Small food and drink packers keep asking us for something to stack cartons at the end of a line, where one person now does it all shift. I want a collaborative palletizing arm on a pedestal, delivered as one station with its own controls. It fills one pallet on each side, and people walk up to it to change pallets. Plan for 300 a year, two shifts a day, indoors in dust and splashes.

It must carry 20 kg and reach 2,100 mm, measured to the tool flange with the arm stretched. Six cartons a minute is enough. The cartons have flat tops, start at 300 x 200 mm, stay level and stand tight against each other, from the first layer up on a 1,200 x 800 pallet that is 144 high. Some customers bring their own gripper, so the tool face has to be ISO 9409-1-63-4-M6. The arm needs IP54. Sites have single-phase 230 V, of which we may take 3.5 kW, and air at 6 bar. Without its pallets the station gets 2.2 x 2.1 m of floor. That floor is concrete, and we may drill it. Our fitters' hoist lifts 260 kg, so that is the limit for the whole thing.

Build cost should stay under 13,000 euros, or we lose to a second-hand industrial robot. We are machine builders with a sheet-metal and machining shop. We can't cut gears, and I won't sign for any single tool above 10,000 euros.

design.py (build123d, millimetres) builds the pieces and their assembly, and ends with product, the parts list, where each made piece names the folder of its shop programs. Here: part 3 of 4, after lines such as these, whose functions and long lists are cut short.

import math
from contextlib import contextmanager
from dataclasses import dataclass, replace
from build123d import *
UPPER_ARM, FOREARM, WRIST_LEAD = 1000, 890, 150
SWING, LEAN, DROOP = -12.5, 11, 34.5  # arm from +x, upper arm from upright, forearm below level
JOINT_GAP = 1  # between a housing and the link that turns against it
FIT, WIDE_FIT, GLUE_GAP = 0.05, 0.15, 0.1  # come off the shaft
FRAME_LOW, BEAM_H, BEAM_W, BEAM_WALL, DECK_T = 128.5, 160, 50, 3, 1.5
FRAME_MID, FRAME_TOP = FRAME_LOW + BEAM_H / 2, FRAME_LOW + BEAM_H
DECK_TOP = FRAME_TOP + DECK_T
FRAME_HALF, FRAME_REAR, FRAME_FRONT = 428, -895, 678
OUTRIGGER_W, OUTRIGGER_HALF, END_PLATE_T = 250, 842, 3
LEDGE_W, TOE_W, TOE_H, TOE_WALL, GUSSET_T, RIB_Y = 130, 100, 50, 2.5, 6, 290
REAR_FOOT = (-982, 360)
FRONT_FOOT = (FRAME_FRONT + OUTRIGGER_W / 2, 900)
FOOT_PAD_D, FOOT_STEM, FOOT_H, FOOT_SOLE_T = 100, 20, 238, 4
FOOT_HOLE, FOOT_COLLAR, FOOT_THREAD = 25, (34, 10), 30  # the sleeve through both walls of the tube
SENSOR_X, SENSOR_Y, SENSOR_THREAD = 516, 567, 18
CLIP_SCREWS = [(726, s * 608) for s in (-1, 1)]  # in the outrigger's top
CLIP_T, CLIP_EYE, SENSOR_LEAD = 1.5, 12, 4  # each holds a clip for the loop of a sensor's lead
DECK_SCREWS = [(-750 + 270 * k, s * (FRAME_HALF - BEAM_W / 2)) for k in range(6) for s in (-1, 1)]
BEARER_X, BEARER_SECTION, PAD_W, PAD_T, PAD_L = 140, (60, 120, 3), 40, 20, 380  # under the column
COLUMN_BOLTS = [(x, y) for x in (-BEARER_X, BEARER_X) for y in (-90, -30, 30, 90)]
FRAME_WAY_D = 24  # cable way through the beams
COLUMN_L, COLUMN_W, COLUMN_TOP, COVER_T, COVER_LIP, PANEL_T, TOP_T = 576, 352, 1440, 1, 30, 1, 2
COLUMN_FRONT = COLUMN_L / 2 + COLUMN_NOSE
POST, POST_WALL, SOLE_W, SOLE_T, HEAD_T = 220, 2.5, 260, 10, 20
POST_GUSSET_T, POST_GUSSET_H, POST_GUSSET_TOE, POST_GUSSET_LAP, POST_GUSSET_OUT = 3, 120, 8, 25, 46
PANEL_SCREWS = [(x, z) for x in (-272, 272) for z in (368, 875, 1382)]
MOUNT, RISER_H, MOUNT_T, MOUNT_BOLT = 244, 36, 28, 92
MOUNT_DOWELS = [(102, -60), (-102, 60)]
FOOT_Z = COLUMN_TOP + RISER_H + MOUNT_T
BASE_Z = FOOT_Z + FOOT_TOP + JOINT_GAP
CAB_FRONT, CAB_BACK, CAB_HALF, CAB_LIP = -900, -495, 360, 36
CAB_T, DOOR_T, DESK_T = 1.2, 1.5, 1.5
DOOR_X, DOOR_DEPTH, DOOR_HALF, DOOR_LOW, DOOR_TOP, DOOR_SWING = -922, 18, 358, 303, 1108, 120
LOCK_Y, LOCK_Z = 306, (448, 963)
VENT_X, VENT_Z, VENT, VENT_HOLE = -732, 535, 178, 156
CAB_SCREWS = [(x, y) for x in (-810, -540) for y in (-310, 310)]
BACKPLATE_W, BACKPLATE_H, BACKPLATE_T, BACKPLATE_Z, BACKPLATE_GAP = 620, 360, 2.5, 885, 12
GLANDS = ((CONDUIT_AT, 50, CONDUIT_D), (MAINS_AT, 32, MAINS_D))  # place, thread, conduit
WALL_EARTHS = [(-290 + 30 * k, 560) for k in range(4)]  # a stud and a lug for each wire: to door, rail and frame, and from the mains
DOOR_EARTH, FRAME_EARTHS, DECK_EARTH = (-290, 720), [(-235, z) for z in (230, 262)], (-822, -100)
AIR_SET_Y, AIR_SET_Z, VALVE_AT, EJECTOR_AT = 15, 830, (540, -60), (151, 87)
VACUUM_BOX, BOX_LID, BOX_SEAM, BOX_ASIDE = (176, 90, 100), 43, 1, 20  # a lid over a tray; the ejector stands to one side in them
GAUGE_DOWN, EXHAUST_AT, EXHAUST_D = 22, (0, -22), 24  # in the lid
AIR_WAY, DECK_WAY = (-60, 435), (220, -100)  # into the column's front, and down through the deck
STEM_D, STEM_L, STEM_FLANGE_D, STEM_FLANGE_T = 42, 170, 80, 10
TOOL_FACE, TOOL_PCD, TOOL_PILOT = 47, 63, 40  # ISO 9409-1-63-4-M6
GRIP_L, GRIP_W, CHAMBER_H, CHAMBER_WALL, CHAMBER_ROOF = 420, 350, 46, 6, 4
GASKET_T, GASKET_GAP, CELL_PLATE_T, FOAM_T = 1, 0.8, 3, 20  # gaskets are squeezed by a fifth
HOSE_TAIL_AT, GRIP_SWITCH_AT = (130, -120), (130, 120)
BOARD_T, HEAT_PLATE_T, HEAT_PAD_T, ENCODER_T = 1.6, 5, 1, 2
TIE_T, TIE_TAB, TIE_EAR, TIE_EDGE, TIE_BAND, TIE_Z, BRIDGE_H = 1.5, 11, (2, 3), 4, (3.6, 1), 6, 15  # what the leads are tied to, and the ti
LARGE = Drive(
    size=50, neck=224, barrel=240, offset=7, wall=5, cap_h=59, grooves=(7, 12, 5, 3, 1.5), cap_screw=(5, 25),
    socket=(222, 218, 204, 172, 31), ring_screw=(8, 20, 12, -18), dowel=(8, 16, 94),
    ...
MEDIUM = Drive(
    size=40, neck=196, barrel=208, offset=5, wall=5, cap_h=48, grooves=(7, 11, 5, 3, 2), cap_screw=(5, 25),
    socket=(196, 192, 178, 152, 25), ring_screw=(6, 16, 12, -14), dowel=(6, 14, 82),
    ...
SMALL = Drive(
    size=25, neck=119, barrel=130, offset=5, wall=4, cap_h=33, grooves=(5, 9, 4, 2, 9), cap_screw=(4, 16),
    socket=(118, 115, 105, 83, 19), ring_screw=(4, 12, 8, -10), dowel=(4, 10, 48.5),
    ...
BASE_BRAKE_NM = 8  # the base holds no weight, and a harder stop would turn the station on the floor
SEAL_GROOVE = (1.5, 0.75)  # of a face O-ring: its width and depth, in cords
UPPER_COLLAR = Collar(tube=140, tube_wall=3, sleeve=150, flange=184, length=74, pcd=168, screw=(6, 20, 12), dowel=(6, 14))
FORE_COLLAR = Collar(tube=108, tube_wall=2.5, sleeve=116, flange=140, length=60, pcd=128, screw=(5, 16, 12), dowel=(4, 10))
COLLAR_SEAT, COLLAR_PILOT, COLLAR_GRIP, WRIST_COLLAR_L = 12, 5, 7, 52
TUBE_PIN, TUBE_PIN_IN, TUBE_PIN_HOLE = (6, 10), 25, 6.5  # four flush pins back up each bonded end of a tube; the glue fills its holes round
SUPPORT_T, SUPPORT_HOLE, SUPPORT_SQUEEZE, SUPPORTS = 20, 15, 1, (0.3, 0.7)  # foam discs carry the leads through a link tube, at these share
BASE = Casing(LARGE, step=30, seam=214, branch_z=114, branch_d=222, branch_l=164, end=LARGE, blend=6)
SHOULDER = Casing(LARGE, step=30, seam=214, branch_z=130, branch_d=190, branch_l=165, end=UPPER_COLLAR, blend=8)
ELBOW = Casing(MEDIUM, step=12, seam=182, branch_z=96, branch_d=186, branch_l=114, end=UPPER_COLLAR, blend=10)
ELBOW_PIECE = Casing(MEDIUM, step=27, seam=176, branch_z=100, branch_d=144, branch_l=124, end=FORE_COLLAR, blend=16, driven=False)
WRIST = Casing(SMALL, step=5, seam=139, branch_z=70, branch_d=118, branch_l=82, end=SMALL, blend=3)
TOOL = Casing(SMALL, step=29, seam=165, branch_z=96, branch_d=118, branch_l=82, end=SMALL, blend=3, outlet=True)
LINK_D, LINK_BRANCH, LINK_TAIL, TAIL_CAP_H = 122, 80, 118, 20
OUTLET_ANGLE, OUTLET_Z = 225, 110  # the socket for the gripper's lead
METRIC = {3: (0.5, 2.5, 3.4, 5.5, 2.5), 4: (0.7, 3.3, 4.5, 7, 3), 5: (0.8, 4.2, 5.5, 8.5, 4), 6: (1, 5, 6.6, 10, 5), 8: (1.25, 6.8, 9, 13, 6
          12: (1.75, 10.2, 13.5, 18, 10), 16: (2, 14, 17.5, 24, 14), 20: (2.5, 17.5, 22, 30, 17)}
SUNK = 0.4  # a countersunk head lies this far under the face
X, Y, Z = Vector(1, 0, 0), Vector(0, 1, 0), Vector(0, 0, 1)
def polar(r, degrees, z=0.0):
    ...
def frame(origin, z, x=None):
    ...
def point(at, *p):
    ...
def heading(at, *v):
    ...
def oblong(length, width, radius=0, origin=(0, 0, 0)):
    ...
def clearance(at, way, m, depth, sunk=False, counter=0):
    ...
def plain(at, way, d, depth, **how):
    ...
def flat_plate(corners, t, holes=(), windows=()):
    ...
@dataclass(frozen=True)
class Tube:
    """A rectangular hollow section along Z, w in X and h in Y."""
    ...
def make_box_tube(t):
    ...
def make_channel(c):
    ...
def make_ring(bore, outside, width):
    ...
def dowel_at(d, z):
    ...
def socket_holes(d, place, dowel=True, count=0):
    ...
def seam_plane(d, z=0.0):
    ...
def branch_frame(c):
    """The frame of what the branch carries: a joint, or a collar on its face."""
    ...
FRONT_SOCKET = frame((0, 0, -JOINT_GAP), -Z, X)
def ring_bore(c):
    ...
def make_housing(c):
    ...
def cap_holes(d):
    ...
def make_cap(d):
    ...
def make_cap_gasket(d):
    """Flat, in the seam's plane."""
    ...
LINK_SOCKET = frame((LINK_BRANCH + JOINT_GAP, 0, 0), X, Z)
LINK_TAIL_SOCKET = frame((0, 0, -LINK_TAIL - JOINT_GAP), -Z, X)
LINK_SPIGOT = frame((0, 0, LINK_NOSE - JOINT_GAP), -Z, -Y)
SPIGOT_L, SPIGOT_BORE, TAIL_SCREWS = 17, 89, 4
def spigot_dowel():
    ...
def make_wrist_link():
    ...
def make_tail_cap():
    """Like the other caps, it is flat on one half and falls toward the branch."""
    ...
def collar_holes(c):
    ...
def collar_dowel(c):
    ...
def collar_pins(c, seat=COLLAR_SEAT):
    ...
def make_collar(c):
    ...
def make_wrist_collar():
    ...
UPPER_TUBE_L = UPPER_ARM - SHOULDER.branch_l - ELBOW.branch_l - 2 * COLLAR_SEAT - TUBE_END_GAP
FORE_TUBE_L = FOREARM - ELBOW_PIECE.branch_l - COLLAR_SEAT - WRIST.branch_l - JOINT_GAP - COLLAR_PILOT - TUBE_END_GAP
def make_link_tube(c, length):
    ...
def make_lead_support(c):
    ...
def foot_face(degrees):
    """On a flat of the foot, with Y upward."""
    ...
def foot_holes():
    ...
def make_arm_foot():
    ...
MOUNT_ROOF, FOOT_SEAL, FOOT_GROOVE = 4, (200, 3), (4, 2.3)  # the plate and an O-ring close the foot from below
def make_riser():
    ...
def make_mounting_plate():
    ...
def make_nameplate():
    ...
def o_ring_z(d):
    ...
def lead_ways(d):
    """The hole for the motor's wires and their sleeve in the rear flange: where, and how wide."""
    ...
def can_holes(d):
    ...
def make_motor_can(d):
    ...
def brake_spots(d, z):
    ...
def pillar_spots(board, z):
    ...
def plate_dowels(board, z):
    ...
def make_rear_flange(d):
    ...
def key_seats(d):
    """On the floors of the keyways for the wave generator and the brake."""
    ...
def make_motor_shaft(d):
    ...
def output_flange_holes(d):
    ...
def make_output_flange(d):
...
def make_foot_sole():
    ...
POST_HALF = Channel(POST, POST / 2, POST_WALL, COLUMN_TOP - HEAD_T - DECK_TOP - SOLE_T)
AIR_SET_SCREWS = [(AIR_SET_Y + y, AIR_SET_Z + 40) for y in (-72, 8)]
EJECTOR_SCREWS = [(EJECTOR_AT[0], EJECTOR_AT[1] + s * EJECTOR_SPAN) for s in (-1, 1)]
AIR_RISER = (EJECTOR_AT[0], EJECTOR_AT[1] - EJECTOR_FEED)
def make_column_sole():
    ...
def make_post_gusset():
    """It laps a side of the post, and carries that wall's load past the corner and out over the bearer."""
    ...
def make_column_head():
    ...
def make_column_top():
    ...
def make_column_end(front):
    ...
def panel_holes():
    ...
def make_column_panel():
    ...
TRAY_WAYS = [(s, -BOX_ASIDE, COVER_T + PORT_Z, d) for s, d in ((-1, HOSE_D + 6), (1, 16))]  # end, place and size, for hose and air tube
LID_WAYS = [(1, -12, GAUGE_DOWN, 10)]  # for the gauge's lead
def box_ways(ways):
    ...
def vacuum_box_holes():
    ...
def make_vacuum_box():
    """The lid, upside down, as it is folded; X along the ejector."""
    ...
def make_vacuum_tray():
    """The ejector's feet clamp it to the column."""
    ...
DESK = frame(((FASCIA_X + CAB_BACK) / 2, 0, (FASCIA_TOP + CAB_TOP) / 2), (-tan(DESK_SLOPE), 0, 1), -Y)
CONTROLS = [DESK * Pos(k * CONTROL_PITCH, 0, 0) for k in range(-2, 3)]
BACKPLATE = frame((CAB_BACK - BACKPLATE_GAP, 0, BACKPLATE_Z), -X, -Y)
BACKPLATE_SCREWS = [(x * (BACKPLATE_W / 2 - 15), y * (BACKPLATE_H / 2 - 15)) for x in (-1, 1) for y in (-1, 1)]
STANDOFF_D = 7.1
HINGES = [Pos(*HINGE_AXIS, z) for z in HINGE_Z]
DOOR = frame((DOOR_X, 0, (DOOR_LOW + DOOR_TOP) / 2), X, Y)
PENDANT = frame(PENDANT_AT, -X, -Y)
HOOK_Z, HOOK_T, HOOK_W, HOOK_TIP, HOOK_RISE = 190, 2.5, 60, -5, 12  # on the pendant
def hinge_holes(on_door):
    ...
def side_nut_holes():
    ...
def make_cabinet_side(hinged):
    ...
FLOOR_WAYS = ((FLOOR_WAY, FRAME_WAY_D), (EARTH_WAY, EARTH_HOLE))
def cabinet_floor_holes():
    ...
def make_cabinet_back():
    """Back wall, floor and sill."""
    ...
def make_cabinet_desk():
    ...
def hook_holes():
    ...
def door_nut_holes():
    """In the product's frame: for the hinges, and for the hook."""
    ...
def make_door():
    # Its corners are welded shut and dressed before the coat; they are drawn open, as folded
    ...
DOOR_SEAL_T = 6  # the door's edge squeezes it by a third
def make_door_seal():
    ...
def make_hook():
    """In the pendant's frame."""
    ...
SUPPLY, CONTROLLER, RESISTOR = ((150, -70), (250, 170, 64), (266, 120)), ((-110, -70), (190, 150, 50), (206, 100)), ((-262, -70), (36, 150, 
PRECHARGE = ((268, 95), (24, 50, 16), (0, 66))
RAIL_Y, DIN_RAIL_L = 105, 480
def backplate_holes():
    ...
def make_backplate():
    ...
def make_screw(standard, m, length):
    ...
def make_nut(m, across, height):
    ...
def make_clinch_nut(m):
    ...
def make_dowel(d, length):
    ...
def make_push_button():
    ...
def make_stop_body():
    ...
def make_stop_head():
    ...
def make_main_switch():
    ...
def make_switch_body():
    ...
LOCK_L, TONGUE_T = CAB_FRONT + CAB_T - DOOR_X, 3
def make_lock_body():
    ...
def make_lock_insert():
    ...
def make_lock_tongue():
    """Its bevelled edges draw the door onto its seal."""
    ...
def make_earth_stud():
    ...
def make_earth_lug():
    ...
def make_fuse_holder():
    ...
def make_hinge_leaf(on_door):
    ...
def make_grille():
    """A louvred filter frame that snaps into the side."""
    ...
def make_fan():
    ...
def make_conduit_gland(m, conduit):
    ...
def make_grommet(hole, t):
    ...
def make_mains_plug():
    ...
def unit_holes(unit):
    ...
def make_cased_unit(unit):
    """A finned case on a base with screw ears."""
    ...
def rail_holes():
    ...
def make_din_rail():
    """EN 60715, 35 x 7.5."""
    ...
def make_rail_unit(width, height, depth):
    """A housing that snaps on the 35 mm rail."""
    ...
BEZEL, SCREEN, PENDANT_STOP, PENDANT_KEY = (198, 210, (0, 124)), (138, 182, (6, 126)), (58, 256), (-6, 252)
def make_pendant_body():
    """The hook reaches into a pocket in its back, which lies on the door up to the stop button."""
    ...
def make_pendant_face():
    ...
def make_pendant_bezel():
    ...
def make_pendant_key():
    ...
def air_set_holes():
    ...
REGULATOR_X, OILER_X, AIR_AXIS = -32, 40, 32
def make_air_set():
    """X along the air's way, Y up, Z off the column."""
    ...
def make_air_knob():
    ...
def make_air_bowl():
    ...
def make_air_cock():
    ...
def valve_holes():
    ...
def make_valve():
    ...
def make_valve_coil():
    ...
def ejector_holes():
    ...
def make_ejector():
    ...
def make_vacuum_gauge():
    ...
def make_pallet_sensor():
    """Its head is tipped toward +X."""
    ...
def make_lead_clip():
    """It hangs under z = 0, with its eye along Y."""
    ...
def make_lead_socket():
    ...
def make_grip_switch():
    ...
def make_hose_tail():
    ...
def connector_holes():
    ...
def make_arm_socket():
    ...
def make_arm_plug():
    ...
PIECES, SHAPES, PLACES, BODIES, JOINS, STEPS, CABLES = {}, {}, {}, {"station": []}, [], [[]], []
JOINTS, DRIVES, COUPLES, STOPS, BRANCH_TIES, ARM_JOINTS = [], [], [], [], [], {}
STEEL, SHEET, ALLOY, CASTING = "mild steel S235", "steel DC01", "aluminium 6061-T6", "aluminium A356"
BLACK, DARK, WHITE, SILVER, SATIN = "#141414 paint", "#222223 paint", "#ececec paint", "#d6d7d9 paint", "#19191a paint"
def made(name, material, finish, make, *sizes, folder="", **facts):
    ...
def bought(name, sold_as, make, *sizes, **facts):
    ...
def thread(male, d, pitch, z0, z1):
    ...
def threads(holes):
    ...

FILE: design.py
def copy(name, at, body="station", **joins):
    PLACES.setdefault(name, []).append(at)
    this = f"{name}-{len(PLACES[name])}"
    BODIES.setdefault(body, []).append(this)
    for kind, others in joins.items():
        JOINS.extend([this, other, kind] for other in ([others] if isinstance(others, str) else others))
    return this


def step(copies, way=None, travel=0, **how):
    STEPS[-1].append({"put": list(copies), **({"from": way, "travel": travel} if way else how)})
    return copies


def put(name, at, body="station", way=None, travel=0, **joins):
    return step([copy(name, at, body, **joins)], way, travel)[0]


@contextmanager
def group(name, way=None, travel=0, **how):
    STEPS.append([])
    yield
    steps = STEPS.pop()
    STEPS[-1].append({"group": name, "steps": steps})
    step(["@" + name], way, travel, **how)


def side_by_side(name, places, body, travel, **joins):
    """Copies that come in along their own axes: one step for each direction."""
    ways = {}
    for at in places:
        ways.setdefault(tuple(round(v, 6) for v in heading(at, Z)), []).append(copy(name, at, body, **joins))
    for way, copies in ways.items():
        step(copies, Vector(way) * math.copysign(1, travel), abs(travel))
    return sum(ways.values(), [])


# The arm's screws, set screws too, go in with medium threadlocker, which is not listed among the joins
def screws(standard, m, length, holes, at=Location(), body="station", travel=0):
    kind = {"ISO4762": "Cap screw", "ISO7380": "Button screw", "ISO10642": "Sunk screw", "ISO4026": "Set screw"}[standard]
    name = bought(f"{kind} M{m}x{length}", f"{standard} M{m}x{length}", make_screw, standard, m, length, finish="zinc steel")
    seats = [at * frame(h.at + h.way * (h.counter[1] if h.counter else SUNK * bool(h.sink)), -h.way) for h in holes]
    return side_by_side(name, seats, body, travel or length + 10 + max(h.counter[1] if h.counter else 0 for h in holes))


def grommet(hole, t, at):
    # Its membrane, which closes round the leads, is left out
    name = bought(f"Grommet {hole}x{t:g}", f"rubber grommet for a {hole} mm hole in {t:g} mm sheet", make_grommet, hole, t, finish="black rubber", material="rubber EPDM", grams=3)
    put(name, at, way=heading(at, Z), travel=12)


def fit_earth(at, sheet, body="station"):
    """The stud's foot is masked from the coat."""
    up, travel = heading(at, Z), BEAM_W + 20
    put(bought("Earth stud", "weld stud M6x12 for earth", make_earth_stud, finish="copper", material="steel", grams=3, threads=[thread(True, 6, 1, 12, 1)]), at, body, up, travel, weld=sheet)
    put(bought("Earth lug", "ring lug M6, 2.5 mm2", make_earth_lug, finish="zinc steel", material="copper", grams=2), at * Pos(0, 0, 1), body, up, travel)
    put(bought("Lock washer", "serrated lock washer DIN 6798 M6", make_ring, 6.4, 11, 1, finish="zinc steel", material="steel", grams=0.5), at * Pos(0, 0, 2), body, up, travel)
    put(bought("Nut M6", "ISO4032 M6", make_nut, 6, 10, 5.2), at * Pos(0, 0, 3), body, up, travel)


WALL_STUDS, DOOR_STUD = [frame((CAB_BACK - CAB_T, *at), -X, -Z) for at in WALL_EARTHS], frame((DOOR_X + DOOR_T, *DOOR_EARTH), X, -Z)
FRAME_STUDS, DECK_STUD = [frame((FRAME_REAR + BEAM_WALL, *at), X, Y) for at in FRAME_EARTHS], frame((*DECK_EARTH, FRAME_TOP), -Z, -Y)


def clinch_nuts(m, holes, sheet, at=Location(), body="station"):
    name = bought(f"Clinch nut M{m}", f"CLINCH M{m}", make_clinch_nut, m)
    side_by_side(name, [at * frame(h.at + h.way * h.depth, h.way) for h in holes], body, 6, press=sheet)


def dowel_pin(d, length, **facts):
    return bought(f"Dowel {d}x{length}", f"ISO2338 {d}x{length}", make_dowel, d, length, **facts)


def placed(name):
    return [at * SHAPES[name] for at in PLACES[name]]


SENSORS = [frame((x, s * y, FRAME_MID), way, -Z) for s in (-1, 1) for x, y, way in ((FRAME_FRONT, SENSOR_Y, -X), (SENSOR_X, FRAME_HALF, s * Y))]
CLIPS = [Pos(*s, FRAME_TOP - BEAM_WALL) for s in CLIP_SCREWS]


def fit_frame():
    mid, toe_z = FRAME_MID, FRAME_LOW + TOE_H / 2
    beam = lambda name, section: made(name, STEEL, BLACK, make_box_tube if isinstance(section, Tube) else make_channel, section)
    across = lambda x, half, z, way=-X: frame((x, -half, z), Y, way)
    with group("frame"):
        outrigger = put(beam("Outrigger", OUTRIGGER), across(FRONT_FOOT[0], OUTRIGGER_HALF, FRAME_TOP, -Z))
        rails = []
        for s in (-1, 1):
            at = frame((FRAME_FRONT, s * (FRAME_HALF - BEAM_WALL / 2) + BEAM_WALL / 2, FRAME_TOP), -Y, X)
            put(made("Diaphragm", STEEL, BLACK, make_diaphragm), at, way=s * Y, travel=OUTRIGGER_HALF - FRAME_HALF + 20, weld=outrigger)
            rails.append(put(beam("Side rail", SIDE_RAIL), frame((FRAME_REAR + BEAM_W, s * FRAME_HALF, mid), X, -s * Y), way=Z, travel=170, weld=outrigger))
            clinch_nuts(6, [clinch_hole((x, y, FRAME_TOP), -Z, 6, BEAM_WALL) for x, y in DECK_SCREWS if y * s > 0], rails[-1])
        for x in (BEARER_X, -BEARER_X):
            bearer = put(beam("Bearer", BEARER), across(x, BEARER_HALF, mid), way=-X, travel=x - FRAME_REAR, weld=rails)
            put(made("Column pad", STEEL, BLACK, make_column_pad), Pos(x, 0, FRAME_TOP - PAD_T), way=Z, travel=30, weld=bearer)
        rear = put(beam("Rear beam", REAR_BEAM), across(FRAME_REAR, LEDGE_HALF, mid, X), way=-X, travel=60, weld=rails)
        ledge = put(beam("Ledge", LEDGE), across(FRAME_REAR - LEDGE_W / 2, LEDGE_HALF, toe_z), way=-X, travel=60, weld=rear)
        holders = []
        for s, rail in zip((-1, 1), rails):
            upright = lambda y, z: frame((FRAME_REAR, s * y + GUSSET_T / 2, z), -Y, X)
            put(made("Rear gusset", STEEL, BLACK, make_rear_gusset), upright(FRAME_HALF - GUSSET_T / 2, FRAME_LOW), way=s * Y, travel=30, weld=[rear, ledge, rail])
            put(made("Rear rib", STEEL, BLACK, make_rear_rib), upright(RIB_Y, FRAME_LOW + TOE_H), way=Z, travel=130, weld=[rear, ledge])
            end = put(made("End plate", STEEL, BLACK, make_end_plate), frame((FRONT_FOOT[0], s * OUTRIGGER_HALF, mid), s * Y, X), way=s * Y, travel=30, weld=outrigger)
            toe = put(beam("Toe", TOE), frame((FRONT_FOOT[0] - s * TOE_L / 2, s * TOE_Y, toe_z), s * X, s * Y), way=s * Y, travel=30, weld=end)
            for k in (-1, 1):
                x = FRONT_FOOT[0] + k * (OUTRIGGER_W - GUSSET_T) / 2 - s * GUSSET_T / 2
                put(made("Toe gusset", STEEL, BLACK, make_toe_gusset), frame((x, s * (OUTRIGGER_HALF + END_PLATE_T), FRAME_LOW), s * X, s * Y), way=k * X, travel=30, weld=[end, toe])
            holders += [(ledge, REAR_FOOT[0], s * REAR_FOOT[1]), (toe, FRONT_FOOT[0], s * FRONT_FOOT[1])]
        nut = bought("Thin nut M20", "ISO4035 M20", make_nut, FOOT_STEM, 30, 10)
        step([copy(made("Foot sleeve", STEEL, BLACK, make_foot_sleeve), Pos(x, y, FRAME_LOW), weld=holder) for holder, x, y in holders], -Z, TOE_H + 10)
        for at in FRAME_STUDS:
            fit_earth(at, rear)
        step([copy(nut, Pos(x, y, FRAME_LOW - FOOT_COLLAR[1] - 10)) for _, x, y in holders], -Z, 30)
        sold = "levelling foot M20 x 185, swivel pad 100 with a non-slip rubber sole and two anchor holes"
        for part in (bought("Levelling foot", sold, make_levelling_foot, finish="zinc steel", material="steel", grams=750, threads=[thread(True, FOOT_STEM, 2.5, FOOT_H, 56)]),
                     bought("Foot sole", sold, make_foot_sole, finish="black rubber", material="rubber NBR", grams=35)):
            step([copy(part, Pos(x, y, 0) * Rot(0, 0, 90 * (holder == ledge))) for holder, x, y in holders], -Z, FOOT_H)
    sensor = bought("Pallet sensor", "photoelectric sensor M18 24 V with background suppression and a swivel head", make_pallet_sensor, finish="stainless steel", grams=60, threads=[thread(True, SENSOR_THREAD, 1, 0, -45)])
    nut = bought("Sensor nut", "nut M18x1", make_nut, SENSOR_THREAD, 24, 8, finish="steel", material="steel", grams=15, threads=[thread(False, SENSOR_THREAD, 1, 0, 8)])
    side_by_side(sensor, SENSORS, "station", 60)
    side_by_side(nut, [at * Pos(0, 0, -BEAM_WALL - 8) for at in SENSORS], "station", -50)
    screws("ISO7380", 6, 12, [clearance((*s, FRAME_TOP), -Z, 6, BEAM_WALL) for s in CLIP_SCREWS])
    side_by_side(bought("Lead clip", "P-clip for a 4 mm lead, M6", make_lead_clip, finish="black plastic", material="PA6", grams=1), CLIPS, "station", -30)
    side_by_side(bought("Nut M6", "ISO4032 M6", make_nut, 6, 10, 5.2), [at * Pos(0, 0, -CLIP_T) * Rot(180, 0, 0) for at in CLIPS], "station", 30)
    grommet(FRAME_WAY_D, BEAM_WALL, frame((FRAME_FRONT, 0, mid), -X))
    with group("deck", Z, 30):
        deck = put(made("Deck", STEEL, BLACK, make_deck), Pos(0, 0, FRAME_TOP))
        clinch_nuts(6, [clinch_hole((*s, DECK_TOP), -Z, 6, DECK_T) for s in CAB_SCREWS + VALVE_SCREWS], deck)
        fit_earth(DECK_STUD, deck)
    screws("ISO7380", 6, 10, deck_holes(), Pos(0, 0, FRAME_TOP))
    grommet(FRAME_WAY_D, DECK_T, Pos(*DECK_WAY, DECK_TOP))


def panel_nut(at, t, body="station", then=()):
    nut = bought("Panel nut", "panel nut M22x1", make_nut, 22, 27, 4, finish="zinc steel", material="steel", grams=6, threads=[thread(False, 22, 1, 0, 4)])
    step([copy(nut, at * Pos(0, 0, -t - 4), body)], path=[heading(at, -Z) * 50, *then])

def fit_column():
    with group("column", Z, 100):
        sole = put(made("Column sole", STEEL, DARK, make_column_sole), Pos(0, 0, DECK_TOP))
        post = []
        for s in (-1, 1):
            post.append(put(made("Column post", STEEL, DARK, make_channel, POST_HALF), frame((0, s * POST / 2, DECK_TOP + SOLE_T), Z, -s * Y), way=s * Y, travel=30, weld=[sole, *post]))
        for s, half in zip((-1, 1), post):
            for k in (-1, 1):
                at = frame((k * POST / 2, s * (POST + POST_GUSSET_T) / 2, DECK_TOP + SOLE_T), -k * Y, k * X) * Pos(0, 0, -POST_GUSSET_T / 2)
                put(made("Post gusset", STEEL, DARK, make_post_gusset), at, way=s * Y, travel=30, weld=[sole, half])
        head = put(made("Column head", STEEL, DARK, make_column_head), Pos(0, 0, COLUMN_TOP - HEAD_T), way=Z, travel=30, weld=post)
        ends = []
        for name, s in (("Column front", 1), ("Column back", -1)):
            with group(name.lower(), s * X, 50):
                ends.append(put(made(name, SHEET, DARK, make_column_end, s > 0), Pos(0, 0, DECK_TOP) * Rot(0, 0, 90 - 90 * s), weld=sole))
                holes = [clinch_hole((x, k * (COLUMN_W / 2 - COVER_T), z), -k * Y, 5, COVER_T) for x, z in PANEL_SCREWS if x * s > 0 for k in (-1, 1)]
                clinch_nuts(5, holes + [clinch_hole((COLUMN_FRONT, *at), -X, 5, COVER_T) for at in AIR_SET_SCREWS if s > 0], ends[-1])
        with group("column top", Z, 30):
            top = put(made("Column top", SHEET, DARK, make_column_top), Pos(0, 0, COLUMN_TOP - TOP_T), weld=[head, *ends])
            clinch_nuts(5, [clinch_hole((*s, COLUMN_TOP), -Z, 5, TOP_T) for s in EJECTOR_SCREWS], top)
    grommet(30, COVER_T, frame((COLUMN_FRONT, *AIR_WAY), X))
    grommet(FRAME_WAY_D, TOP_T, Pos(*AIR_RISER, COLUMN_TOP))
    screws("ISO4762", 16, 30, [clearance((*s, DECK_TOP + SOLE_T), -Z, 16, SOLE_T) for s in COLUMN_BOLTS], travel=POST_GUSSET_H + 40)
    for s in (-1, 1):
        at = frame((0, s * (COLUMN_W / 2 - COVER_T), DECK_TOP), s * Y, -s * X)
        put(made("Column panel", SHEET, DARK, make_column_panel), at, way=s * Y, travel=30)
        screws("ISO7380", 5, 8, panel_holes(), at)
    put(made("Riser", ALLOY, SATIN, make_riser), Pos(0, 0, COLUMN_TOP), way=Z, travel=40)
    with group("mounting plate", Z, 40):
        plate = put(made("Mounting plate", ALLOY, "aluminium", make_mounting_plate), Pos(0, 0, FOOT_Z - MOUNT_T))
        side_by_side(dowel_pin(10, 50), [Pos(*s, FOOT_Z + 11 - 50) for s in MOUNT_DOWELS], "station", 50, press=plate)
    put(bought("Foot seal", "ORING {}x{}".format(*FOOT_SEAL), make_o_ring, *FOOT_SEAL), Pos(0, 0, FOOT_Z - FOOT_GROOVE[1] / 2), way=Z, travel=40)
    foot = put(made("Arm foot", CASTING, SATIN, make_arm_foot), Pos(0, 0, FOOT_Z), way=Z, travel=40)
    screws("ISO4762", 16, 120, foot_holes()["top"][1:], Pos(0, 0, FOOT_Z), travel=230)
    put(made("Nameplate", "aluminium 5052-H32", "aluminium", make_nameplate), Pos(0, 0, FOOT_Z) * foot_face(270) * Pos(0, -4, 0), way=-Y, travel=20, glue=foot)
    at, sold = Pos(0, 0, FOOT_Z) * foot_face(180), "rectangular connector 10B, 2 x 80 A and 12 signals, keyed"
    put(bought("Arm socket", sold, make_arm_socket, finish="#2a2a2c paint", grams=170), at, way=heading(at, Z), travel=20)
    screws("ISO4762", 4, 12, connector_holes(), at, travel=50)
    put(bought("Arm plug", sold, make_arm_plug, finish="aluminium", grams=190), at * Pos(0, 0, 28), way=heading(at, Z), travel=30)


AIR_SET = frame((COLUMN_FRONT, AIR_SET_Y, AIR_SET_Z), X, Y)
VALVE, EJECTOR = Pos(*VALVE_AT, DECK_TOP), Pos(*EJECTOR_AT, COLUMN_TOP + COVER_T) * Rot(0, 0, -90)
TRAY = EJECTOR * Pos(0, BOX_ASIDE, -COVER_T)
BOX = TRAY * Pos(0, 0, VACUUM_BOX[2]) * Rot(180, 0, 0)
GAUGE = BOX * frame((0, -VACUUM_BOX[1] / 2, GAUGE_DOWN), -Y, X)


def box_grommets(ways, at):
    for h in box_ways(ways):
        grommet(h.d, COVER_T, at * frame(h.at, -h.way))


def fit_air():
    sold = "air set G1/4: cock, filter regulator, oiler"
    with group("air set", X, 40):
        put(bought("Air set", sold, make_air_set, finish="#8d939c paint", grams=420), AIR_SET)
        put(bought("Air knob", sold, make_air_knob, finish="black plastic", grams=40), AIR_SET * frame((REGULATOR_X, 22, AIR_AXIS), Y), way=Z, travel=40)
        side_by_side(bought("Air bowl", sold, make_air_bowl, finish="clear", grams=50), [AIR_SET * frame((x, -22, AIR_AXIS), -Y) for x in (REGULATOR_X, OILER_X)], "station", 30)
        put(bought("Air cock", sold, make_air_cock, finish="#1c6fb8 plastic", grams=40), AIR_SET * frame((-116, 0, AIR_AXIS), X, Y), way=-Y, travel=60)
    screws("ISO7380", 5, 8, air_set_holes(), AIR_SET, travel=70)
    sold = "solenoid valve 3/2 G3/8, 24 V 5 W, normally open"
    with group("valve", Z, 40):
        put(bought("Valve", sold, make_valve, finish="aluminium", grams=420), VALVE)
        put(bought("Valve coil", sold, make_valve_coil, finish="black plastic", grams=160), VALVE, way=-X, travel=30)
    screws("ISO7380", 6, 12, valve_holes(), VALVE, travel=110)
    put(made("Vacuum tray", SHEET, BLACK, make_vacuum_tray), TRAY, way=Z, travel=130)
    feet, top = ejector_holes()
    put(bought("Ejector", "multistage vacuum ejector with silencer and quick release, 700 l/min", make_ejector, finish="aluminium", grams=520, threads=threads(top)), EJECTOR, way=Z, travel=130)
    screws("ISO7380", 5, 12, feet, EJECTOR, travel=130)
    box_grommets(TRAY_WAYS, TRAY)
    with group("vacuum box", Z, 130):
        put(made("Vacuum box", SHEET, BLACK, make_vacuum_box), BOX)
        put(bought("Vacuum gauge", "vacuum switch with display, 24 V, port for 4 mm tube", make_vacuum_gauge, finish="#c9c9c4 plastic", grams=45, threads=[thread(True, 22, 1, 0, -20)]), GAUGE, way=heading(GAUGE, Z), travel=40)
        panel_nut(GAUGE, COVER_T)
        box_grommets(LID_WAYS, BOX)
    screws("ISO7380", 4, 8, vacuum_box_holes(), BOX)


# On the rail: name, what it is, its place, its size and its grams
RAIL_UNITS = [("Breaker", "circuit breaker 2-pole C20 230 V", 201, (36, 84, 70), 220), ("Logic supply", "power supply 230 V to 24 V 240 W", 158, (40, 120, 110), 620),
              ("Arm breaker", "circuit breaker 1-pole B63 72 V DC", 124, (18, 84, 70), 120), ("Contactor", "contactor 80 A DC, coil 24 V 4 W", 88, (46, 84, 90), 380), ("Contactor", "", 38, (), 0),
              ("Brake chopper", "brake chopper 54 V 110 A", -12, (44, 84, 90), 250), ("Safety relay", "two-channel safety relay 24 V with delayed contacts", -80, (23, 100, 110), 180),
              ("Fuses", "fuse terminal block 24 V with four fuses, 2 x 2 A and 2 x 4 A", -51, (25, 84, 70), 70),
              ("Precharge relay", "on-delay relay 24 V 0.5 s, with an instant contact for 60 V 6 A DC", -103, (18, 84, 70), 80),
              ("Terminals", "terminal block, 8 in and 8 out, with earth", -150, (70, 60, 48), 200), ("Stop terminals", "terminal block for the pendant and a guard, two stop channels each", -205, (30, 60, 48), 80)]
PANEL = BACKPLATE * Pos(0, 0, BACKPLATE_T)
GRILLES = [frame((VENT_X, s * CAB_HALF, VENT_Z), s * Y, -s * X) for s in (-1, 1)]
LOCKS = [frame((DOOR_X, LOCK_Y, z), -X, Y) for z in LOCK_Z]
MAINS_PLUG = frame((-575, -396, DECK_TOP + 27), X, Y)


def fit_cabinet():
    with group("cabinet", Z, 60):
        back = put(made("Cabinet back", SHEET, WHITE, make_cabinet_back), Location())
        sides = [put(made(name, SHEET, WHITE, make_cabinet_side, s < 0), Location(), way=s * Y, travel=60, weld=back) for name, s in (("Hinge side", -1), ("Lock side", 1))]
        put(made("Desk", SHEET, WHITE, make_cabinet_desk), Location(), way=Z, travel=300, weld=[back, *sides])
        clinch_nuts(4, side_nut_holes(), sides[0])
        standoff = bought("Standoff M5x12", f"STANDOFF M5x{BACKPLATE_GAP}", make_ring, 5, STANDOFF_D, BACKPLATE_GAP)
        side_by_side(standoff, [BACKPLATE * Pos(*s, -BACKPLATE_GAP) for s in BACKPLATE_SCREWS], "station", -20, press=back)
        for at, m, conduit in GLANDS:
            gland = bought(f"Gland M{m}", f"conduit gland M{m}x1.5 with strain relief", make_conduit_gland, m, conduit, finish="black plastic", grams=m, threads=[thread(True, m, 1.5, 0, -14)])
            nut = bought(f"Gland nut M{m}", f"lock nut M{m}x1.5", make_nut, m, m + 10, 7, finish="black plastic", grams=m / 4, threads=[thread(False, m, 1.5, 0, 7)])
            put(gland, frame((CAB_BACK, *at), X), way=X, travel=30)
            put(nut, frame((CAB_BACK - CAB_T, *at), -X), way=-X, travel=30)
        for at, d in FLOOR_WAYS:
            grommet(d, CAB_T, Pos(*at, DECK_TOP + CAB_T))
        for at in WALL_STUDS:
            fit_earth(at, back)
    screws("ISO7380", 6, 10, cabinet_floor_holes())
    with group("backplate", -X, 450):
        plate = put(made("Backplate", "aluminium 5052-H32", "aluminium", make_backplate), BACKPLATE)
        clinch_nuts(4, backplate_holes()[1], plate, BACKPLATE)
        for name, sold, unit, grams in (("Motor supply", "power supply 230 V to 48 V 3000 W", SUPPLY, 3400), ("Controller", "robot controller 24 V 30 W, CAN FD, 8 in and 8 out", CONTROLLER, 1100),
                                        ("Brake resistor", "braking resistor 0.5 ohm 200 W", RESISTOR, 320), ("Precharge resistor", "wirewound resistor 10 ohm 50 W", PRECHARGE, 35)):
            put(bought(name, sold, make_cased_unit, unit, finish="aluminium", grams=grams), PANEL, way=-X, travel=80)
            screws("ISO7380", 4, 8, unit_holes(unit), PANEL, travel=80)
        rail = put(bought("Rail", "top-hat rail EN 60715 35 x 7.5", make_din_rail, finish="zinc steel", material="steel", grams=160), PANEL, way=-X, travel=80)
        screws("ISO7380", 4, 6, rail_holes(), PANEL, travel=80)
        for name, sold, x, size, grams in RAIL_UNITS:
            put(bought(name, sold, make_rail_unit, *size, finish="#b9bcc0 plastic", material="PA6", grams=grams), PANEL * Pos(x, RAIL_Y, 0), way=-X, travel=120, snap=rail)
    screws("ISO7380", 5, 8, backplate_holes()[0], BACKPLATE, travel=130)
    for at, side, name, sold in zip(GRILLES, sides, ("Inlet grille", "Outlet grille"), ("filter fan 24 V 8 W", "outlet filter")):
        with group(name.lower(), heading(at, Z), 80):
            put(bought(name, sold, make_grille, finish="#e4e4e2 plastic", material="ABS", grams=160), at, snap=side)
            if side == sides[0]:
                put(bought("Fan", sold, make_fan, finish="black plastic", grams=380), at, way=Y, travel=30)
    up, through_door, sold = heading(DESK, Z), (-Z * 260, -X * 300), "main switch 2-pole 32 A 230 V"
    put(bought("Main switch", sold, make_main_switch, finish="#e8e4e2 plastic", grams=50, threads=[thread(True, 22, 1, 0, -14)]), CONTROLS[0], way=up, travel=30)
    contacts = bought("Main switch body", sold, make_switch_body, finish="grey plastic", grams=140, threads=[thread(False, 22, 1, 0, -15)])
    step([copy(contacts, CONTROLS[0] * Pos(0, 0, -DESK_T))], path=[-up * 20, *through_door])
    sold = "emergency stop button, two normally closed contacts"
    stop_head = bought("Stop head", sold, make_stop_head, finish="#d8202c plastic", grams=15)
    put(bought("Stop body", sold, make_stop_body, finish="#e8b414 plastic", grams=45, threads=[thread(True, 22, 1, 0, -42)]), CONTROLS[1], way=up, travel=60)
    put(stop_head, CONTROLS[1], way=up, travel=30)
    side_by_side(bought("Push button", "push button 22 mm with lamp, 24 V", make_push_button, finish="stainless steel", grams=40, threads=[thread(True, 22, 1, 0, -42)]), CONTROLS[2:], "station", 60)
    for at in CONTROLS[1:]:
        panel_nut(at, DESK_T, then=through_door)
    put(made("Door seal", "foam", "black foam", make_door_seal), DOOR * Pos(0, 0, CAB_FRONT - DOOR_X - DOOR_SEAL_T), way=-X, travel=60, glue=[back, *sides, "Desk-1"])
    put(bought("Mains plug", "mains plug IEC 60309 230 V 32 A", make_mains_plug, finish="black plastic", grams=200), MAINS_PLUG, way=-Y, travel=80, rests="Deck-1")
    fit_door()


def fit_door():
    with group("door", path=[[0, -18, 0], [-120, 0, 0]]):
        door = put(made("Door", SHEET, WHITE, make_door), DOOR, "door")
        for m, holes in zip((4, 5), door_nut_holes()):
            clinch_nuts(m, holes, door, body="door")
        fit_earth(DOOR_STUD, door, "door")
        for at in HINGES:
            leaves = step([copy(bought(name, "corner hinge 120 degrees", make_hinge_leaf, moves, finish=BLACK, material="zinc", grams=45), at, body)
                           for name, moves, body in (("Door leaf", True, "door"), ("Fixed leaf", False, "station"))], -X, 60)
            screws("ISO10642", 4, 8, hinge_holes(True), at, "door")
        hook = put(made("Hook", SHEET, WHITE, make_hook), PENDANT, "door", -X, 30)
        screws("ISO7380", 5, 8, hook_holes(), PENDANT, "door")
        for at, name in zip(LOCKS, ("lower lock", "upper lock")):
            sold = "quarter-turn lock M22"
            parts = step([copy(bought("Lock body", sold, make_lock_body, finish="chrome", material="zinc", grams=35, threads=[thread(True, 22, 1, 0, 1 - LOCK_L)]), at, "door"),
                          copy(bought("Lock insert", sold, make_lock_insert, finish="chrome", material="zinc", grams=20, threads=[thread(False, 4, 0.7, -LOCK_L - TONGUE_T, 10 - LOCK_L - TONGUE_T)]), at, name)], -X, 40)
            panel_nut(at, DOOR_T, "door")
            tongue = at * Pos(0, 0, -LOCK_L - TONGUE_T)
            put(bought("Lock tongue", "cam 33 for a quarter-turn lock", make_lock_tongue, finish="zinc steel", material="steel", grams=15), tongue, name, X, 20)
            screws("ISO7380", 4, 8, [plain((0, 0, 0), Z, 4, 1)], tongue, name)
            JOINTS.append({"name": name, "type": "hinge", "on": "door", "moves": name, "at": at.position, "axis": X, "holds_by": parts})
    for at in HINGES:
        screws("ISO10642", 4, 8, hinge_holes(False), at)
    JOINTS.append({"name": "door", "type": "hinge", "on": "station", "moves": "door", "at": HINGES[0].position, "axis": Z, "range": [0, DOOR_SWING], "after": {"lower lock": 90, "upper lock": 90}, "holds_by": "hand"})
    STOPS.append({"joint": "door", "at": DOOR_SWING, "between": [door, leaves[1]]})
    sold = "teach pendant 24 V, 8 inch screen, with key switch and stop button"
    with group("pendant", path=[Z * (HOOK_RISE + 2), -X * 100]):
        put(bought("Pendant", sold, make_pendant_body, finish="#34363e plastic", grams=900), PENDANT, "door", rests=hook)
        for name, finish, grams, at, make, *sizes in (
                ("Pendant face", "#aeb0b4 plastic", 90, (0, 0, 0), make_pendant_face), ("Pendant bezel", "#43444c plastic", 40, (0, 0, 0), make_pendant_bezel),
                ("Pendant screen", "#c3c2da plastic", 150, (*SCREEN[2], 2), flat_plate, oblong(*SCREEN[:2]), 1.5), ("Pendant stop plate", "#e8d020 plastic", 5, (*PENDANT_STOP, 2), flat_plate, oblong(70, 44, 4), 2),
                ("Pendant stop", "#d8202c plastic", 15, (*PENDANT_STOP, -12), make_stop_head), ("Pendant key", "chrome", 25, (*PENDANT_KEY, 2), make_pendant_key)):
            put(bought(name, sold, make, *sizes, finish=finish, grams=grams), PENDANT * Pos(*at), "door", -X, 40)


# The arm's frames. U points along the arm, V toward the shoulder.

ARM = Rot(0, 0, SWING)
U, V = heading(ARM, X), heading(ARM, Y)
UPPER_WAY, FORE_WAY = heading(ARM * Rot(0, LEAN, 0), Z), heading(ARM * Rot(0, DROOP, 0), X)
AT_BASE = frame((0, 0, BASE_Z), Z, V)
OUT_SHOULDER = AT_BASE * branch_frame(BASE)
AT_SHOULDER = frame(OUT_SHOULDER.position, V, UPPER_WAY)
AT_ELBOW = frame(point(AT_SHOULDER, UPPER_ARM, 0, SHOULDER.branch_z - ELBOW.branch_z), V, -UPPER_WAY)
AT_ELBOW_PIECE = frame(point(AT_ELBOW, 0, 0, -JOINT_GAP), -V, FORE_WAY)
WRIST_FUSE = AT_ELBOW_PIECE * Pos(-88, 0, ring_bore(ELBOW_PIECE)[1])  # under the elbow piece's cap
AT_WRIST = frame(point(AT_ELBOW_PIECE, FOREARM, 0, ELBOW_PIECE.branch_z - WRIST.branch_z), -V, -FORE_WAY)
AT_LINK = frame(point(AT_WRIST, 0, 0, -JOINT_GAP - LINK_BRANCH), U, -V)
AT_TOOL = frame(point(AT_LINK, 0, 0, WRIST_LEAD) - Z * TOOL.branch_z, Z, -U)
OUT_TOOL = frame(AT_TOOL.position, Z, U)
AT_STEM = OUT_TOOL * Pos(0, 0, -TOOL_FACE)
AT_GRIPPER = AT_STEM * Pos(0, 0, -STEM_L)
OUTLET = AT_TOOL * frame(polar(SMALL.barrel / 2, OUTLET_ANGLE, OUTLET_Z) - X * SMALL.offset, polar(1, OUTLET_ANGLE))


def fit_cap(c, at, body):
    d, up = c.drive, heading(at, Z)
    put(made(f"Cap gasket {d.size}", "rubber NBR", "grey rubber", make_cap_gasket, d), at * seam_plane(d, c.seam).location, body, up, 70)
    cap = at * Pos(0, 0, c.seam + GASKET_GAP)
    put(made(f"Cap {d.size}", CASTING, SILVER, make_cap, d), cap, body, up, 70)
    screws("ISO4762", *d.cap_screw, cap_holes(d), cap, body)


# Spigots and collars go in with flange sealant on their pilots, which is not listed among the joins
def close_socket(d, at, body, black=False, count=0, turns=True):
    """The ring of screws into a spigot, and the band over their heads; on an axis the band has a lip."""
    screws("ISO10642", *d.ring_screw[:2], socket_holes(d, Location(), dowel=False, count=count), at, body)
    shape = f"{'Seal band' if turns and d is SMALL else 'Band'} {d.size}"
    band = made(f"Black band {d.size}" if black else shape, "rubber NBR", "black rubber" if black else "#cfd0d2 plastic", make_band, d, turns, folder=shape)
    step([copy(band, at * Pos(0, 0, d.floor_z), body)], in_place="opened")


def fit_dowel(seat, dowel, holder, at, body):
    put(dowel_pin(*dowel[:2]), at * Pos(seat - Z * (dowel[1] / 2 - 1)), body, heading(at, -Z), 20, press=holder)


def fit_tie_plate(b, kind, make, spots, at, body):
    plate = put(made(f"Tie {kind} {b.d}", "aluminium 5052-H32", "aluminium", make, b), at, body, heading(at, Z), 120)
    screws("ISO7380", 3, 6, tie_plate_holes(spots), at, body, 120)
    return plate, b, at, body


def tie_leads(plate, b, at, body):
    name = bought(f"Lead tie {b.d}", f"cable tie {TIE_BAND[0]} x 100", make_lead_tie, b, finish="white plastic", material="PA6", grams=0.4, flexible=True)
    step([copy(name, at * Pos(0, 0, TIE_Z), body, tie=plate)], in_place="tied")


def fit_joint(name, housing, c, at, out, housed, output, limits, housing_moves=True):
    """One joint, built aside, without its cap. at: its housing's frame, on the body housed; out: its output's frame, on the body output."""
    d, b, up, n, spin = c.drive, c.drive.board, heading(at, Z), c.drive.size, name + " rotor"
    z = lambda height, place=at: place * Pos(0, 0, height)
    outer, inner, spline, flex, wave, coil, magnets, stopper = d.grams
    m, _, _, _, long, short = d.bolts
    motor, gear = f"frameless servo motor {d.stator[0]} x {d.stator[2]}, {d.motor}, {3 * d.wires[0]} leads", f"strain wave reducer size {n}, {d.ratio}:1"
    roller, encoder = f"sealed crossed roller bearing {d.gear[0]} x {d.gear_z[2] - d.gear_z[1]}, with pilots and O-ring grooves for the gear", f"dual magnetic absolute encoder 20 bit 5 V, bore {d.tube[0]}"
    brake_name, disc_name, hold = ("Base brake", "Base brake disc", BASE_BRAKE_NM) if c is BASE else (f"Brake {n}", f"Brake disc {n}", d.brake_nm)
    number, outside, width = d.bearing
    ball, brake = f"ball bearing {number} {d.shaft[3]}x{outside}x{width}", f"spring-applied brake {hold} Nm 24 V"
    steel, nylon = dict(finish="steel", material="steel"), dict(finish="white plastic", material="PA6", grams=1)

    def bearing(height, way, shaft, **seat):
        rings = [bought(f"Bearing {number} {'inner' if k else 'outer'}", ball, make_bearing_ring, d, k, grams=round(outside * width / 17), **steel) for k in (0, 1)]
        step([copy(rings[0], z(height), housed, **seat), copy(rings[1], z(height), spin, press=shaft)], way, d.brake_z)

    def circlip(seat, height, *sizes):
        clip = bought(f"Circlip {seat}", f"circlip DIN 471 {seat}x{sizes[1]}", make_circlip, *sizes, finish="blackened steel", material="spring steel", grams=n / 8, flexible=True)
        step([copy(clip, z(height), spin)], in_place="opened")

    def seal(bore, seat, wide):
        return bought(f"Lip seal {bore}x{seat}", f"shaft seal {bore}x{seat}x{wide} NBR", make_lip_seal, bore, seat, wide, finish="black rubber", material="rubber NBR", grams=seat / 4)

    def face_seal(brim, face, way, body):
        bore, cord = d.face_seals[brim], d.face_seals[2]
        put(bought(f"{'Brim' if brim else 'Spline'} seal {n}", f"ORING {bore}x{cord}", make_o_ring, bore, cord), z(face + way * SEAL_GROOVE[1] * cord / 2), body, -way * up, 30)

    def encoder_ring(kind, place, body, bore, wall, length, lip=0):
        holes = ring_thread(bore, wall, length)
        with group(f"{name} {kind.lower()} ring", up, 70):  # it goes on with its screw started
            ring = put(bought(f"{kind} encoder ring {n}", f"magnetic encoder ring on a hub, bore {bore}", make_encoder_ring, bore, wall, length, lip, finish="#3a3a3c paint", grams=0.8 * n, threads=threads(holes)), place, body)
            screws("ISO4026", 3, wall, holes, place, body)
        return ring

    def spacer(stud, across, length):
        return bought(f"Pillar M{stud}x{length}", f"hexagonal aluminium spacer M{stud} x {length}, male and female", make_pillar, stud, across, length, finish="aluminium", material="aluminium",
                      grams=stud * length / 30, threads=[thread(True, stud, METRIC[stud][0], 0, -8), thread(False, stud, METRIC[stud][0], length, length - 2 * stud - 1)])

    put(made(housing, CASTING, SILVER, make_housing, c), at, housed)
    with group(name + " motor", -up, d.board_z):
        can = put(made(f"Motor can {n}", ALLOY, "aluminium", make_motor_can, d), at, housed)
        stator = put(bought(f"Stator {n}", motor, make_stator, d, finish="copper", grams=coil), at, housed, up, d.brake_z, glue=can)
        with group(name + " shaft", up, d.brake_z + 30):  # it slides in on a mandrel, which keeps the magnets off the stator
            shaft = put(made(f"Motor shaft {n}", "alloy steel 42CrMo4", "blackened steel", make_motor_shaft, d), at, spin)
            rotor = put(bought(f"Rotor {n}", motor, make_rotor, d, grams=magnets, **steel), at, spin, up, d.brake_z, glue=shaft)
            bearing(d.front_bearing_z, -up, shaft, glue=can)
            circlip(d.track, d.bearing_groove_z[0], *d.bearing_clip)
            bearing(d.rear_bearing_z, up, shaft)
        # 3 high when free; drawn flat, filling its gap
        put(bought(f"Wave spring {outside}", f"wave spring washer for a {outside} mm bearing", make_ring, outside - 4.5, outside - 0.4, 1, grams=outside / 20, **steel), z(d.brake_z - 4), housed, up, 70)
        with group(name + " rear flange", up, 70):
            rear = put(made(f"Rear flange {n}", ALLOY, "aluminium", make_rear_flange, d), at, housed)
            way, wide = lead_ways(d)
            sleeve = bought(f"Wire sleeve {n}", f"nylon sleeve {wide} x 0.5", make_ring, wide - 1, wide - FIT, d.rear[0] + 2, **nylon)
            put(sleeve, at * Pos(way - Z * (d.rear[0] + 1)), housed, up, 30, glue=rear)
            side_by_side(dowel_pin(*b.dowel), [at * Pos(s) for s in plate_dowels(b, d.plate_z + HEAT_PLATE_T - 0.5 - b.dowel[1])], housed, 30, press=rear)
        screws("ISO10642", *d.rear[1:], can_holes(d)[d.bolts[1]:], at, housed)
        put(seal(d.track, outside, d.seals[0]), z(d.nose_z + d.seals[0]) * Rot(180, 0, 0), housed, -up, 80, press=can)  # its lip faces the gear's grease
        key = "{0}x{0}x{1}".format(*d.key)
        side_by_side(bought(f"Key {key}", f"parallel key DIN 6885 A {key}", make_key, *d.key[:2], **steel), [at * seat for seat in key_seats(d)], spin, d.gear[0] / 2)
        step([copy(bought(brake_name, brake, make_brake_body, d, finish="zinc steel", material="steel", grams=0.85 * stopper), at, housed),
              copy(bought(disc_name, brake, make_brake_disc, d, grams=0.15 * stopper, **steel), at, spin)], up, 60)
        screws("ISO4762", d.brake[4], 30 if n > 25 else 25, [plain(s, -Z, d.brake[4], 1) for s in brake_spots(d, d.brake_z + d.brake[1])], at, housed)
        encoder_ring("Motor", z(d.hub_end), spin, d.shaft[1], 8, d.head_z - READING_GAP - d.hub_end)
        face_seal(True, d.gear_z[3], 1, housed)
        o_ring = d.gear[0] - 3.2
        step([copy(bought(f"O-ring {n}", f"ORING {o_ring:g}x2", make_o_ring, o_ring, 2), z(o_ring_z(d)), housed)], in_place="opened")
    cup = put(bought(f"Flexspline {n}", gear, make_flexspline, d, grams=flex, **steel), at, housed, -up, 90)
    with group(name + " output bearing", -up, 80):
        step([copy(bought(f"Outer race {n}", roller, make_outer_race, d, grams=outer, **steel), at, housed),
              copy(bought(f"Inner race {n}", roller, make_inner_race, d, grams=inner, threads=threads(inner_race_holes(d)), **steel), out, output)])
        face_seal(True, d.gear_z[2], -1, housed)
        face_seal(False, d.gear_z[1], 1, output)
    screws("ISO4762", m, long, outer_bolt_holes(d, *d.gear_z[1:3]), at, housed)
    ring = put(bought(f"Circular spline {n}", gear, make_circular_spline, d, grams=spline, **steel), out, output, -up, 50)
    generator = put(bought(f"Wave generator {n}", gear, make_wave_generator, d, grams=wave, **steel), at, spin, -up, 60)  # last, through the flexspline's mouth
    circlip(d.shaft[2], d.groove_z[1] - d.circlip[1], *d.circlip[:2])
    with group(name + " output", -up, cable_tube_length(d) + 10):
        flange = put(made(f"Output flange {n}", ALLOY, "aluminium", make_output_flange, d), out, output)
        put(seal(d.shaft[1], *d.seals[1:]), z(d.gear_z[0] - d.seals[2], out), output, up, 30, press=flange)
        face_seal(False, d.gear_z[0], -1, output)
        fit_dowel(dowel_at(d, d.floor_z), d.dowel, flange, out, output)
        put(made(f"Cable tube {n}", ALLOY, "aluminium", make_cable_tube, d), z(d.floor_z, out), output, -up, cable_tube_length(d) + 10, glue=flange)
    screws("ISO4762", m, short, output_flange_holes(d)[:d.bolts[1]], out, output)
    BRANCH_TIES.append(fit_tie_plate(b, "bracket", make_tie_bracket, bracket_screws(b), at * branch_tie(d), housed))
    side_by_side(spacer(*b.pillar[1:]), [at * Pos(s) for s in pillar_spots(b, d.brake_z)], housed, 110)
    with group(name + " heat plate", up, 80):
        put(made(f"Heat plate {b.d}", ALLOY, "aluminium", make_heat_plate, b), z(d.plate_z), housed)
        put(bought(f"Encoder {n}", encoder, make_encoder_head, d, finish="black plastic", grams=n), z(d.head_z), housed, -up, 20)
        screws("ISO7380", 3, 6, encoder_holes(d), z(d.head_z), housed)
    screws("ISO7380", b.pillar[1], 12 if n > 25 else 8, heat_plate_holes(b)[0], z(d.plate_z), housed, 80)
    hub = encoder_ring("Output", z(d.plate_z + READING_GAP, out), output, d.tube[0], 3, RING_HUB_L, d.tube[1])
    bush = bought(f"Edge bush {n}", f"nylon edge bush for a {d.tube[1]} mm bore", make_edge_bush, *d.tube, **nylon)
    put(bush, z(d.floor_z + cable_tube_length(d) + RING_LIP, out), output, up, 20, glue=hub)
    put(made(f"Heat pad {b.d}", "silicone", "grey rubber", make_heat_pad, b), z(d.board_z - HEAT_PAD_T), housed, up, 70)
    put(made(b.name, "FR4", "green", make_board, b), z(d.board_z), housed, up, 70)
    spots = board_screws(b, d.board_z + BOARD_T)
    if not c.outlet:  # no lead passes through the last joint
        side_by_side(spacer(3, 5.5, BRIDGE_H), [at * Pos(s) for s in spots[:2]], housed, 70)
        tie_leads(*fit_tie_plate(b, "bridge", make_tie_bridge, bridge_screws(b), at * bridge_tie(d), housed))
        tie_leads(*fit_tie_plate(b, "bracket", make_tie_bracket, bracket_screws(b), out * output_tie(d), output))
    screws("ISO7380", 3, 8, [plain(s, -Z, 3, 1) for s in (spots if c.outlet else spots[2:])], at, housed, 70)

    ARM_JOINTS[name] = c, at, housed, out, output
    rated, peak, speed = d.rating
    parent, child = (output, housed) if housing_moves else (housed, output)
    axis = Z if abs(up.Z) > 0.5 else V
    JOINTS.append({"name": name, "type": "hinge", "on": parent, "moves": child, "at": at.position, "axis": axis, "range": limits})
    JOINTS.append({"name": spin, "type": "hinge", "on": housed, "moves": spin, "at": at.position, "axis": axis})
    COUPLES.append({"follows": spin, "drive": name, "ratio": (d.ratio + 1) * (-1 if housing_moves else 1), "between": [generator, cup if housing_moves else ring], "unit": True})
    DRIVES.append({"joint": name, "by": [stator, rotor], "rated": rated, "peak": peak, "speed": speed, "brake": True})


def fit_collar(c, at, body):
    """It is bolted to its housing before the tube goes in, while a straight driver reaches the screws."""
    name = made(f"Collar {c.tube}", ALLOY, SATIN, make_collar, c)
    with group(f"{name.lower()} {len(PLACES.get(name, [])) + 1}", heading(at, Z), 30):
        collar = put(name, at, body)
        fit_dowel(collar_dowel(c).at, c.dowel, collar, at, body)
    screws("ISO4762", *c.screw[:2], collar_holes(c), at, body, c.length + 20)
    return collar


def pin_tube(holes, collar, at, body):
    side_by_side(dowel_pin(*TUBE_PIN, finish=SATIN), [at * frame(h.at + h.way * (TUBE_PIN[1] + 0.2), -h.way) for h in holes], body, 20, press=collar)


def support_places(length):
    """From the face of the first collar."""
    return [COLLAR_SEAT + round(share * length) for share in SUPPORTS]

def fit_link_tube(name, c, length, at, body):
    collar, along = fit_collar(c, at, body), heading(at, Z)
    with group(name.lower(), along, 80):
        tube = put(made(name, ALLOY, "#1d1d1f paint", make_link_tube, c, length), at * Pos(0, 0, COLLAR_SEAT), body, glue=collar)
        for z, s in zip(support_places(length), (-1, 1)):
            put(made(f"Lead support {c.tube}", "foam", "black foam", make_lead_support, c), at * Pos(0, 0, z - SUPPORT_T / 2), body, s * along, length / 2, press=tube)
    pin_tube(collar_pins(c), collar, at, body)
    return tube


BEND = 90 - LEAN + DROOP


def fit_arm():
    # Each range is the joint's own; the controller keeps the arm off the column, the cabinet and itself.
    # Each link is bonded on the bench, in a jig that holds its two joints parallel and at their distance.
    with group("base joint", Z, 60):
        fit_joint("base", "Base housing", BASE, AT_BASE, Pos(0, 0, BASE_Z), "turret", "station", [-180 - SWING, 180 - SWING])
    close_socket(LARGE, Pos(0, 0, BASE_Z), "station", black=True)
    top, out, end = AT_ELBOW * branch_frame(ELBOW), AT_ELBOW_PIECE * FRONT_SOCKET, AT_WRIST * branch_frame(WRIST)
    with group("upper link", V, 60):
        fit_joint("shoulder", "Shoulder housing", SHOULDER, AT_SHOULDER, OUT_SHOULDER, "upper arm", "turret", [-120 - LEAN, 120 - LEAN])
        tube = fit_link_tube("Upper tube", UPPER_COLLAR, UPPER_TUBE_L, AT_SHOULDER * branch_frame(SHOULDER), "upper arm")
        with group("elbow joint", UPPER_WAY, 80):
            fit_joint("elbow", "Elbow housing", ELBOW, AT_ELBOW, out, "upper arm", "forearm", [-150 - BEND, 150 - BEND], housing_moves=False)
            collar = fit_collar(UPPER_COLLAR, top, "upper arm")
        JOINS.append([collar, tube, "glue"])
        pin_tube(collar_pins(UPPER_COLLAR), collar, top, "upper arm")
    close_socket(LARGE, OUT_SHOULDER, "turret")
    with group("fore link", -V, 50):
        piece = put(made("Elbow piece", CASTING, SILVER, make_housing, ELBOW_PIECE), AT_ELBOW_PIECE, "forearm")
        fuse = bought("Wrist fuse", "blade fuse 30 A 58 V in a self-adhesive two-pole holder", make_fuse_holder, finish="black plastic", material="PA6", grams=20)
        step([copy(fuse, WRIST_FUSE, "forearm", glue=piece)], path=[heading(WRIST_FUSE, 0, 0, 10), heading(WRIST_FUSE, 50, 0, 0), heading(WRIST_FUSE, 0, 0, 200)])
        tube = fit_link_tube("Forearm tube", FORE_COLLAR, FORE_TUBE_L, AT_ELBOW_PIECE * branch_frame(ELBOW_PIECE), "forearm")
        with group("wrist joint", FORE_WAY, 70):
            fit_joint("wrist", "Wrist housing", WRIST, AT_WRIST, AT_LINK * LINK_SOCKET, "forearm", "wrist link", [DROOP - 180, DROOP + 180], housing_moves=False)
            with group("wrist collar", -FORE_WAY, 40):
                collar = put(made("Wrist collar", ALLOY, SATIN, make_wrist_collar), end, "forearm", glue=tube)
                fit_dowel(spigot_dowel().at, SMALL.dowel, collar, end, "forearm")
            close_socket(SMALL, end, "forearm", turns=False)
        pin_tube(collar_pins(FORE_COLLAR, COLLAR_PILOT), collar, end, "forearm")
    close_socket(MEDIUM, out, "forearm")
    with group("wrist link", V, 40):
        link = put(made("Wrist link", CASTING, SILVER, make_wrist_link), AT_LINK, "wrist link")
        fit_dowel(spigot_dowel().at, SMALL.dowel, link, AT_LINK * LINK_SPIGOT, "wrist link")
        put(made("Tail cap", ALLOY, SILVER, make_tail_cap), AT_LINK * LINK_TAIL_SOCKET, "wrist link", -U, 30)
        close_socket(SMALL, AT_LINK * LINK_TAIL_SOCKET, "wrist link", count=TAIL_SCREWS, turns=False)
    close_socket(SMALL, AT_LINK * LINK_SOCKET, "wrist link")
    with group("tool joint", U, 40):
        fit_joint("tool", "Tool housing", TOOL, AT_TOOL, OUT_TOOL, "wrist link", "gripper", [-360, 360], housing_moves=False)
        put(bought("Lead socket", "sensor socket M8x1 with its seal and plug, 4 pins", make_lead_socket, finish="#55575a plastic", grams=12, threads=[thread(True, 8, 1, 0, -8)]), OUTLET, "wrist link", heading(OUTLET, Z), 20)
    close_socket(SMALL, AT_TOOL * branch_frame(TOOL), "wrist link", turns=False)
    # Each link's leads are threaded with bare crimp contacts as it goes on, through a tie that lies loose on its tab, and clicked into their plugs.
    # The tie is drawn tight by its tail; the caps go on last.
    for tie in BRANCH_TIES:
        tie_leads(*tie)
    for c, at, body, *_ in (*ARM_JOINTS.values(), (ELBOW_PIECE, AT_ELBOW_PIECE, "forearm")):
        fit_cap(c, at, body)


def fit_gripper():
    with group("tool flange", -Z, 40):
        flange = put(made("Tool flange", ALLOY, SATIN, make_tool_flange), OUT_TOOL, "gripper")
        put(dowel_pin(6, 14), AT_STEM * Pos(TOOL_PCD / 2, 0, -6), "gripper", -Z, 20, press=flange)
    close_socket(SMALL, OUT_TOOL, "gripper", black=True)
    put(made("Stem", ALLOY, "aluminium", make_stem), AT_STEM, "gripper", -Z, 30)
    screws("ISO4762", 6, 20, [clearance(s - Z * STEM_FLANGE_T, Z, 6, 1) for s in STEM_BOLTS], AT_STEM, "gripper", STEM_L + 20)
    with group("vacuum chamber", -Z, 30):
        put(made("Vacuum chamber", ALLOY, "#2a2a2b paint", make_chamber), AT_GRIPPER, "gripper")
        put(bought("Hose tail", "swivel push-in fitting M25x1.5 for 26 mm hose, with its sealing ring", make_hose_tail, finish="#d9d9d4 plastic", grams=35, threads=[thread(True, 25, 1.5, 0, -14)]), AT_GRIPPER * Pos(*HOSE_TAIL_AT), "gripper", Z, 30)
        put(bought("Grip switch", "vacuum switch 24 V with CAN and terminator, M8x1 port with its sealing ring", make_grip_switch, finish="black plastic", grams=55, threads=[thread(True, 8, 1, 0, -12)]), AT_GRIPPER * Pos(*GRIP_SWITCH_AT), "gripper", Z, 30)
    seats = [s - Z * (CHAMBER_BOSS + 1) for s in CHAMBER_BOLTS]
    side_by_side(bought("Sealing washer", "copper sealing washer DIN 7603 6x10x1", make_ring, 6.2, 10, 1, finish="copper", material="copper", grams=0.4), [AT_GRIPPER * Pos(s) for s in seats], "gripper", -40)
    screws("ISO4762", 6, 30, [clearance(s, Z, 6, 1) for s in seats], AT_GRIPPER, "gripper", 70)
    put(made("Chamber gasket", "rubber NBR", "black rubber", make_chamber_gasket), AT_GRIPPER * Pos(0, 0, -CHAMBER_H - GASKET_T), "gripper", -Z, 20)
    under = AT_GRIPPER * Pos(0, 0, -CHAMBER_H - GASKET_GAP - CELL_PLATE_T)
    with group("pad", -Z, 30):
        plate = put(made("Cell plate", ALLOY, "#4a4a4c paint", make_cell_plate), under, "gripper")
        put(made("Foam pad", "foam", "black foam", make_foam), under * Pos(0, 0, -FOAM_T), "gripper", -Z, 30, glue=plate)
    screws("ISO10642", 3, 10, cell_plate_holes()[len(cells()):], under, "gripper", FOAM_T + 20)


def tie_frame(casing, at, along, degrees):
    """On a tube's axis, with X toward the hose; degrees run from the arm's front toward the shoulder's side."""
    way = heading(at, X)
    return frame(point(at, along, 0, casing.branch_z), way, V.cross(way) * (1 if casing is SHOULDER else -1) * math.cos(math.radians(degrees)) + V * math.sin(math.radians(degrees)))


ARM_PLUG = point(Pos(0, 0, FOOT_Z) * foot_face(180), Z * 82)
UPPER_TIES = [tie_frame(SHOULDER, AT_SHOULDER, s, a) for s, a in ((268, 135), (790, 60))]
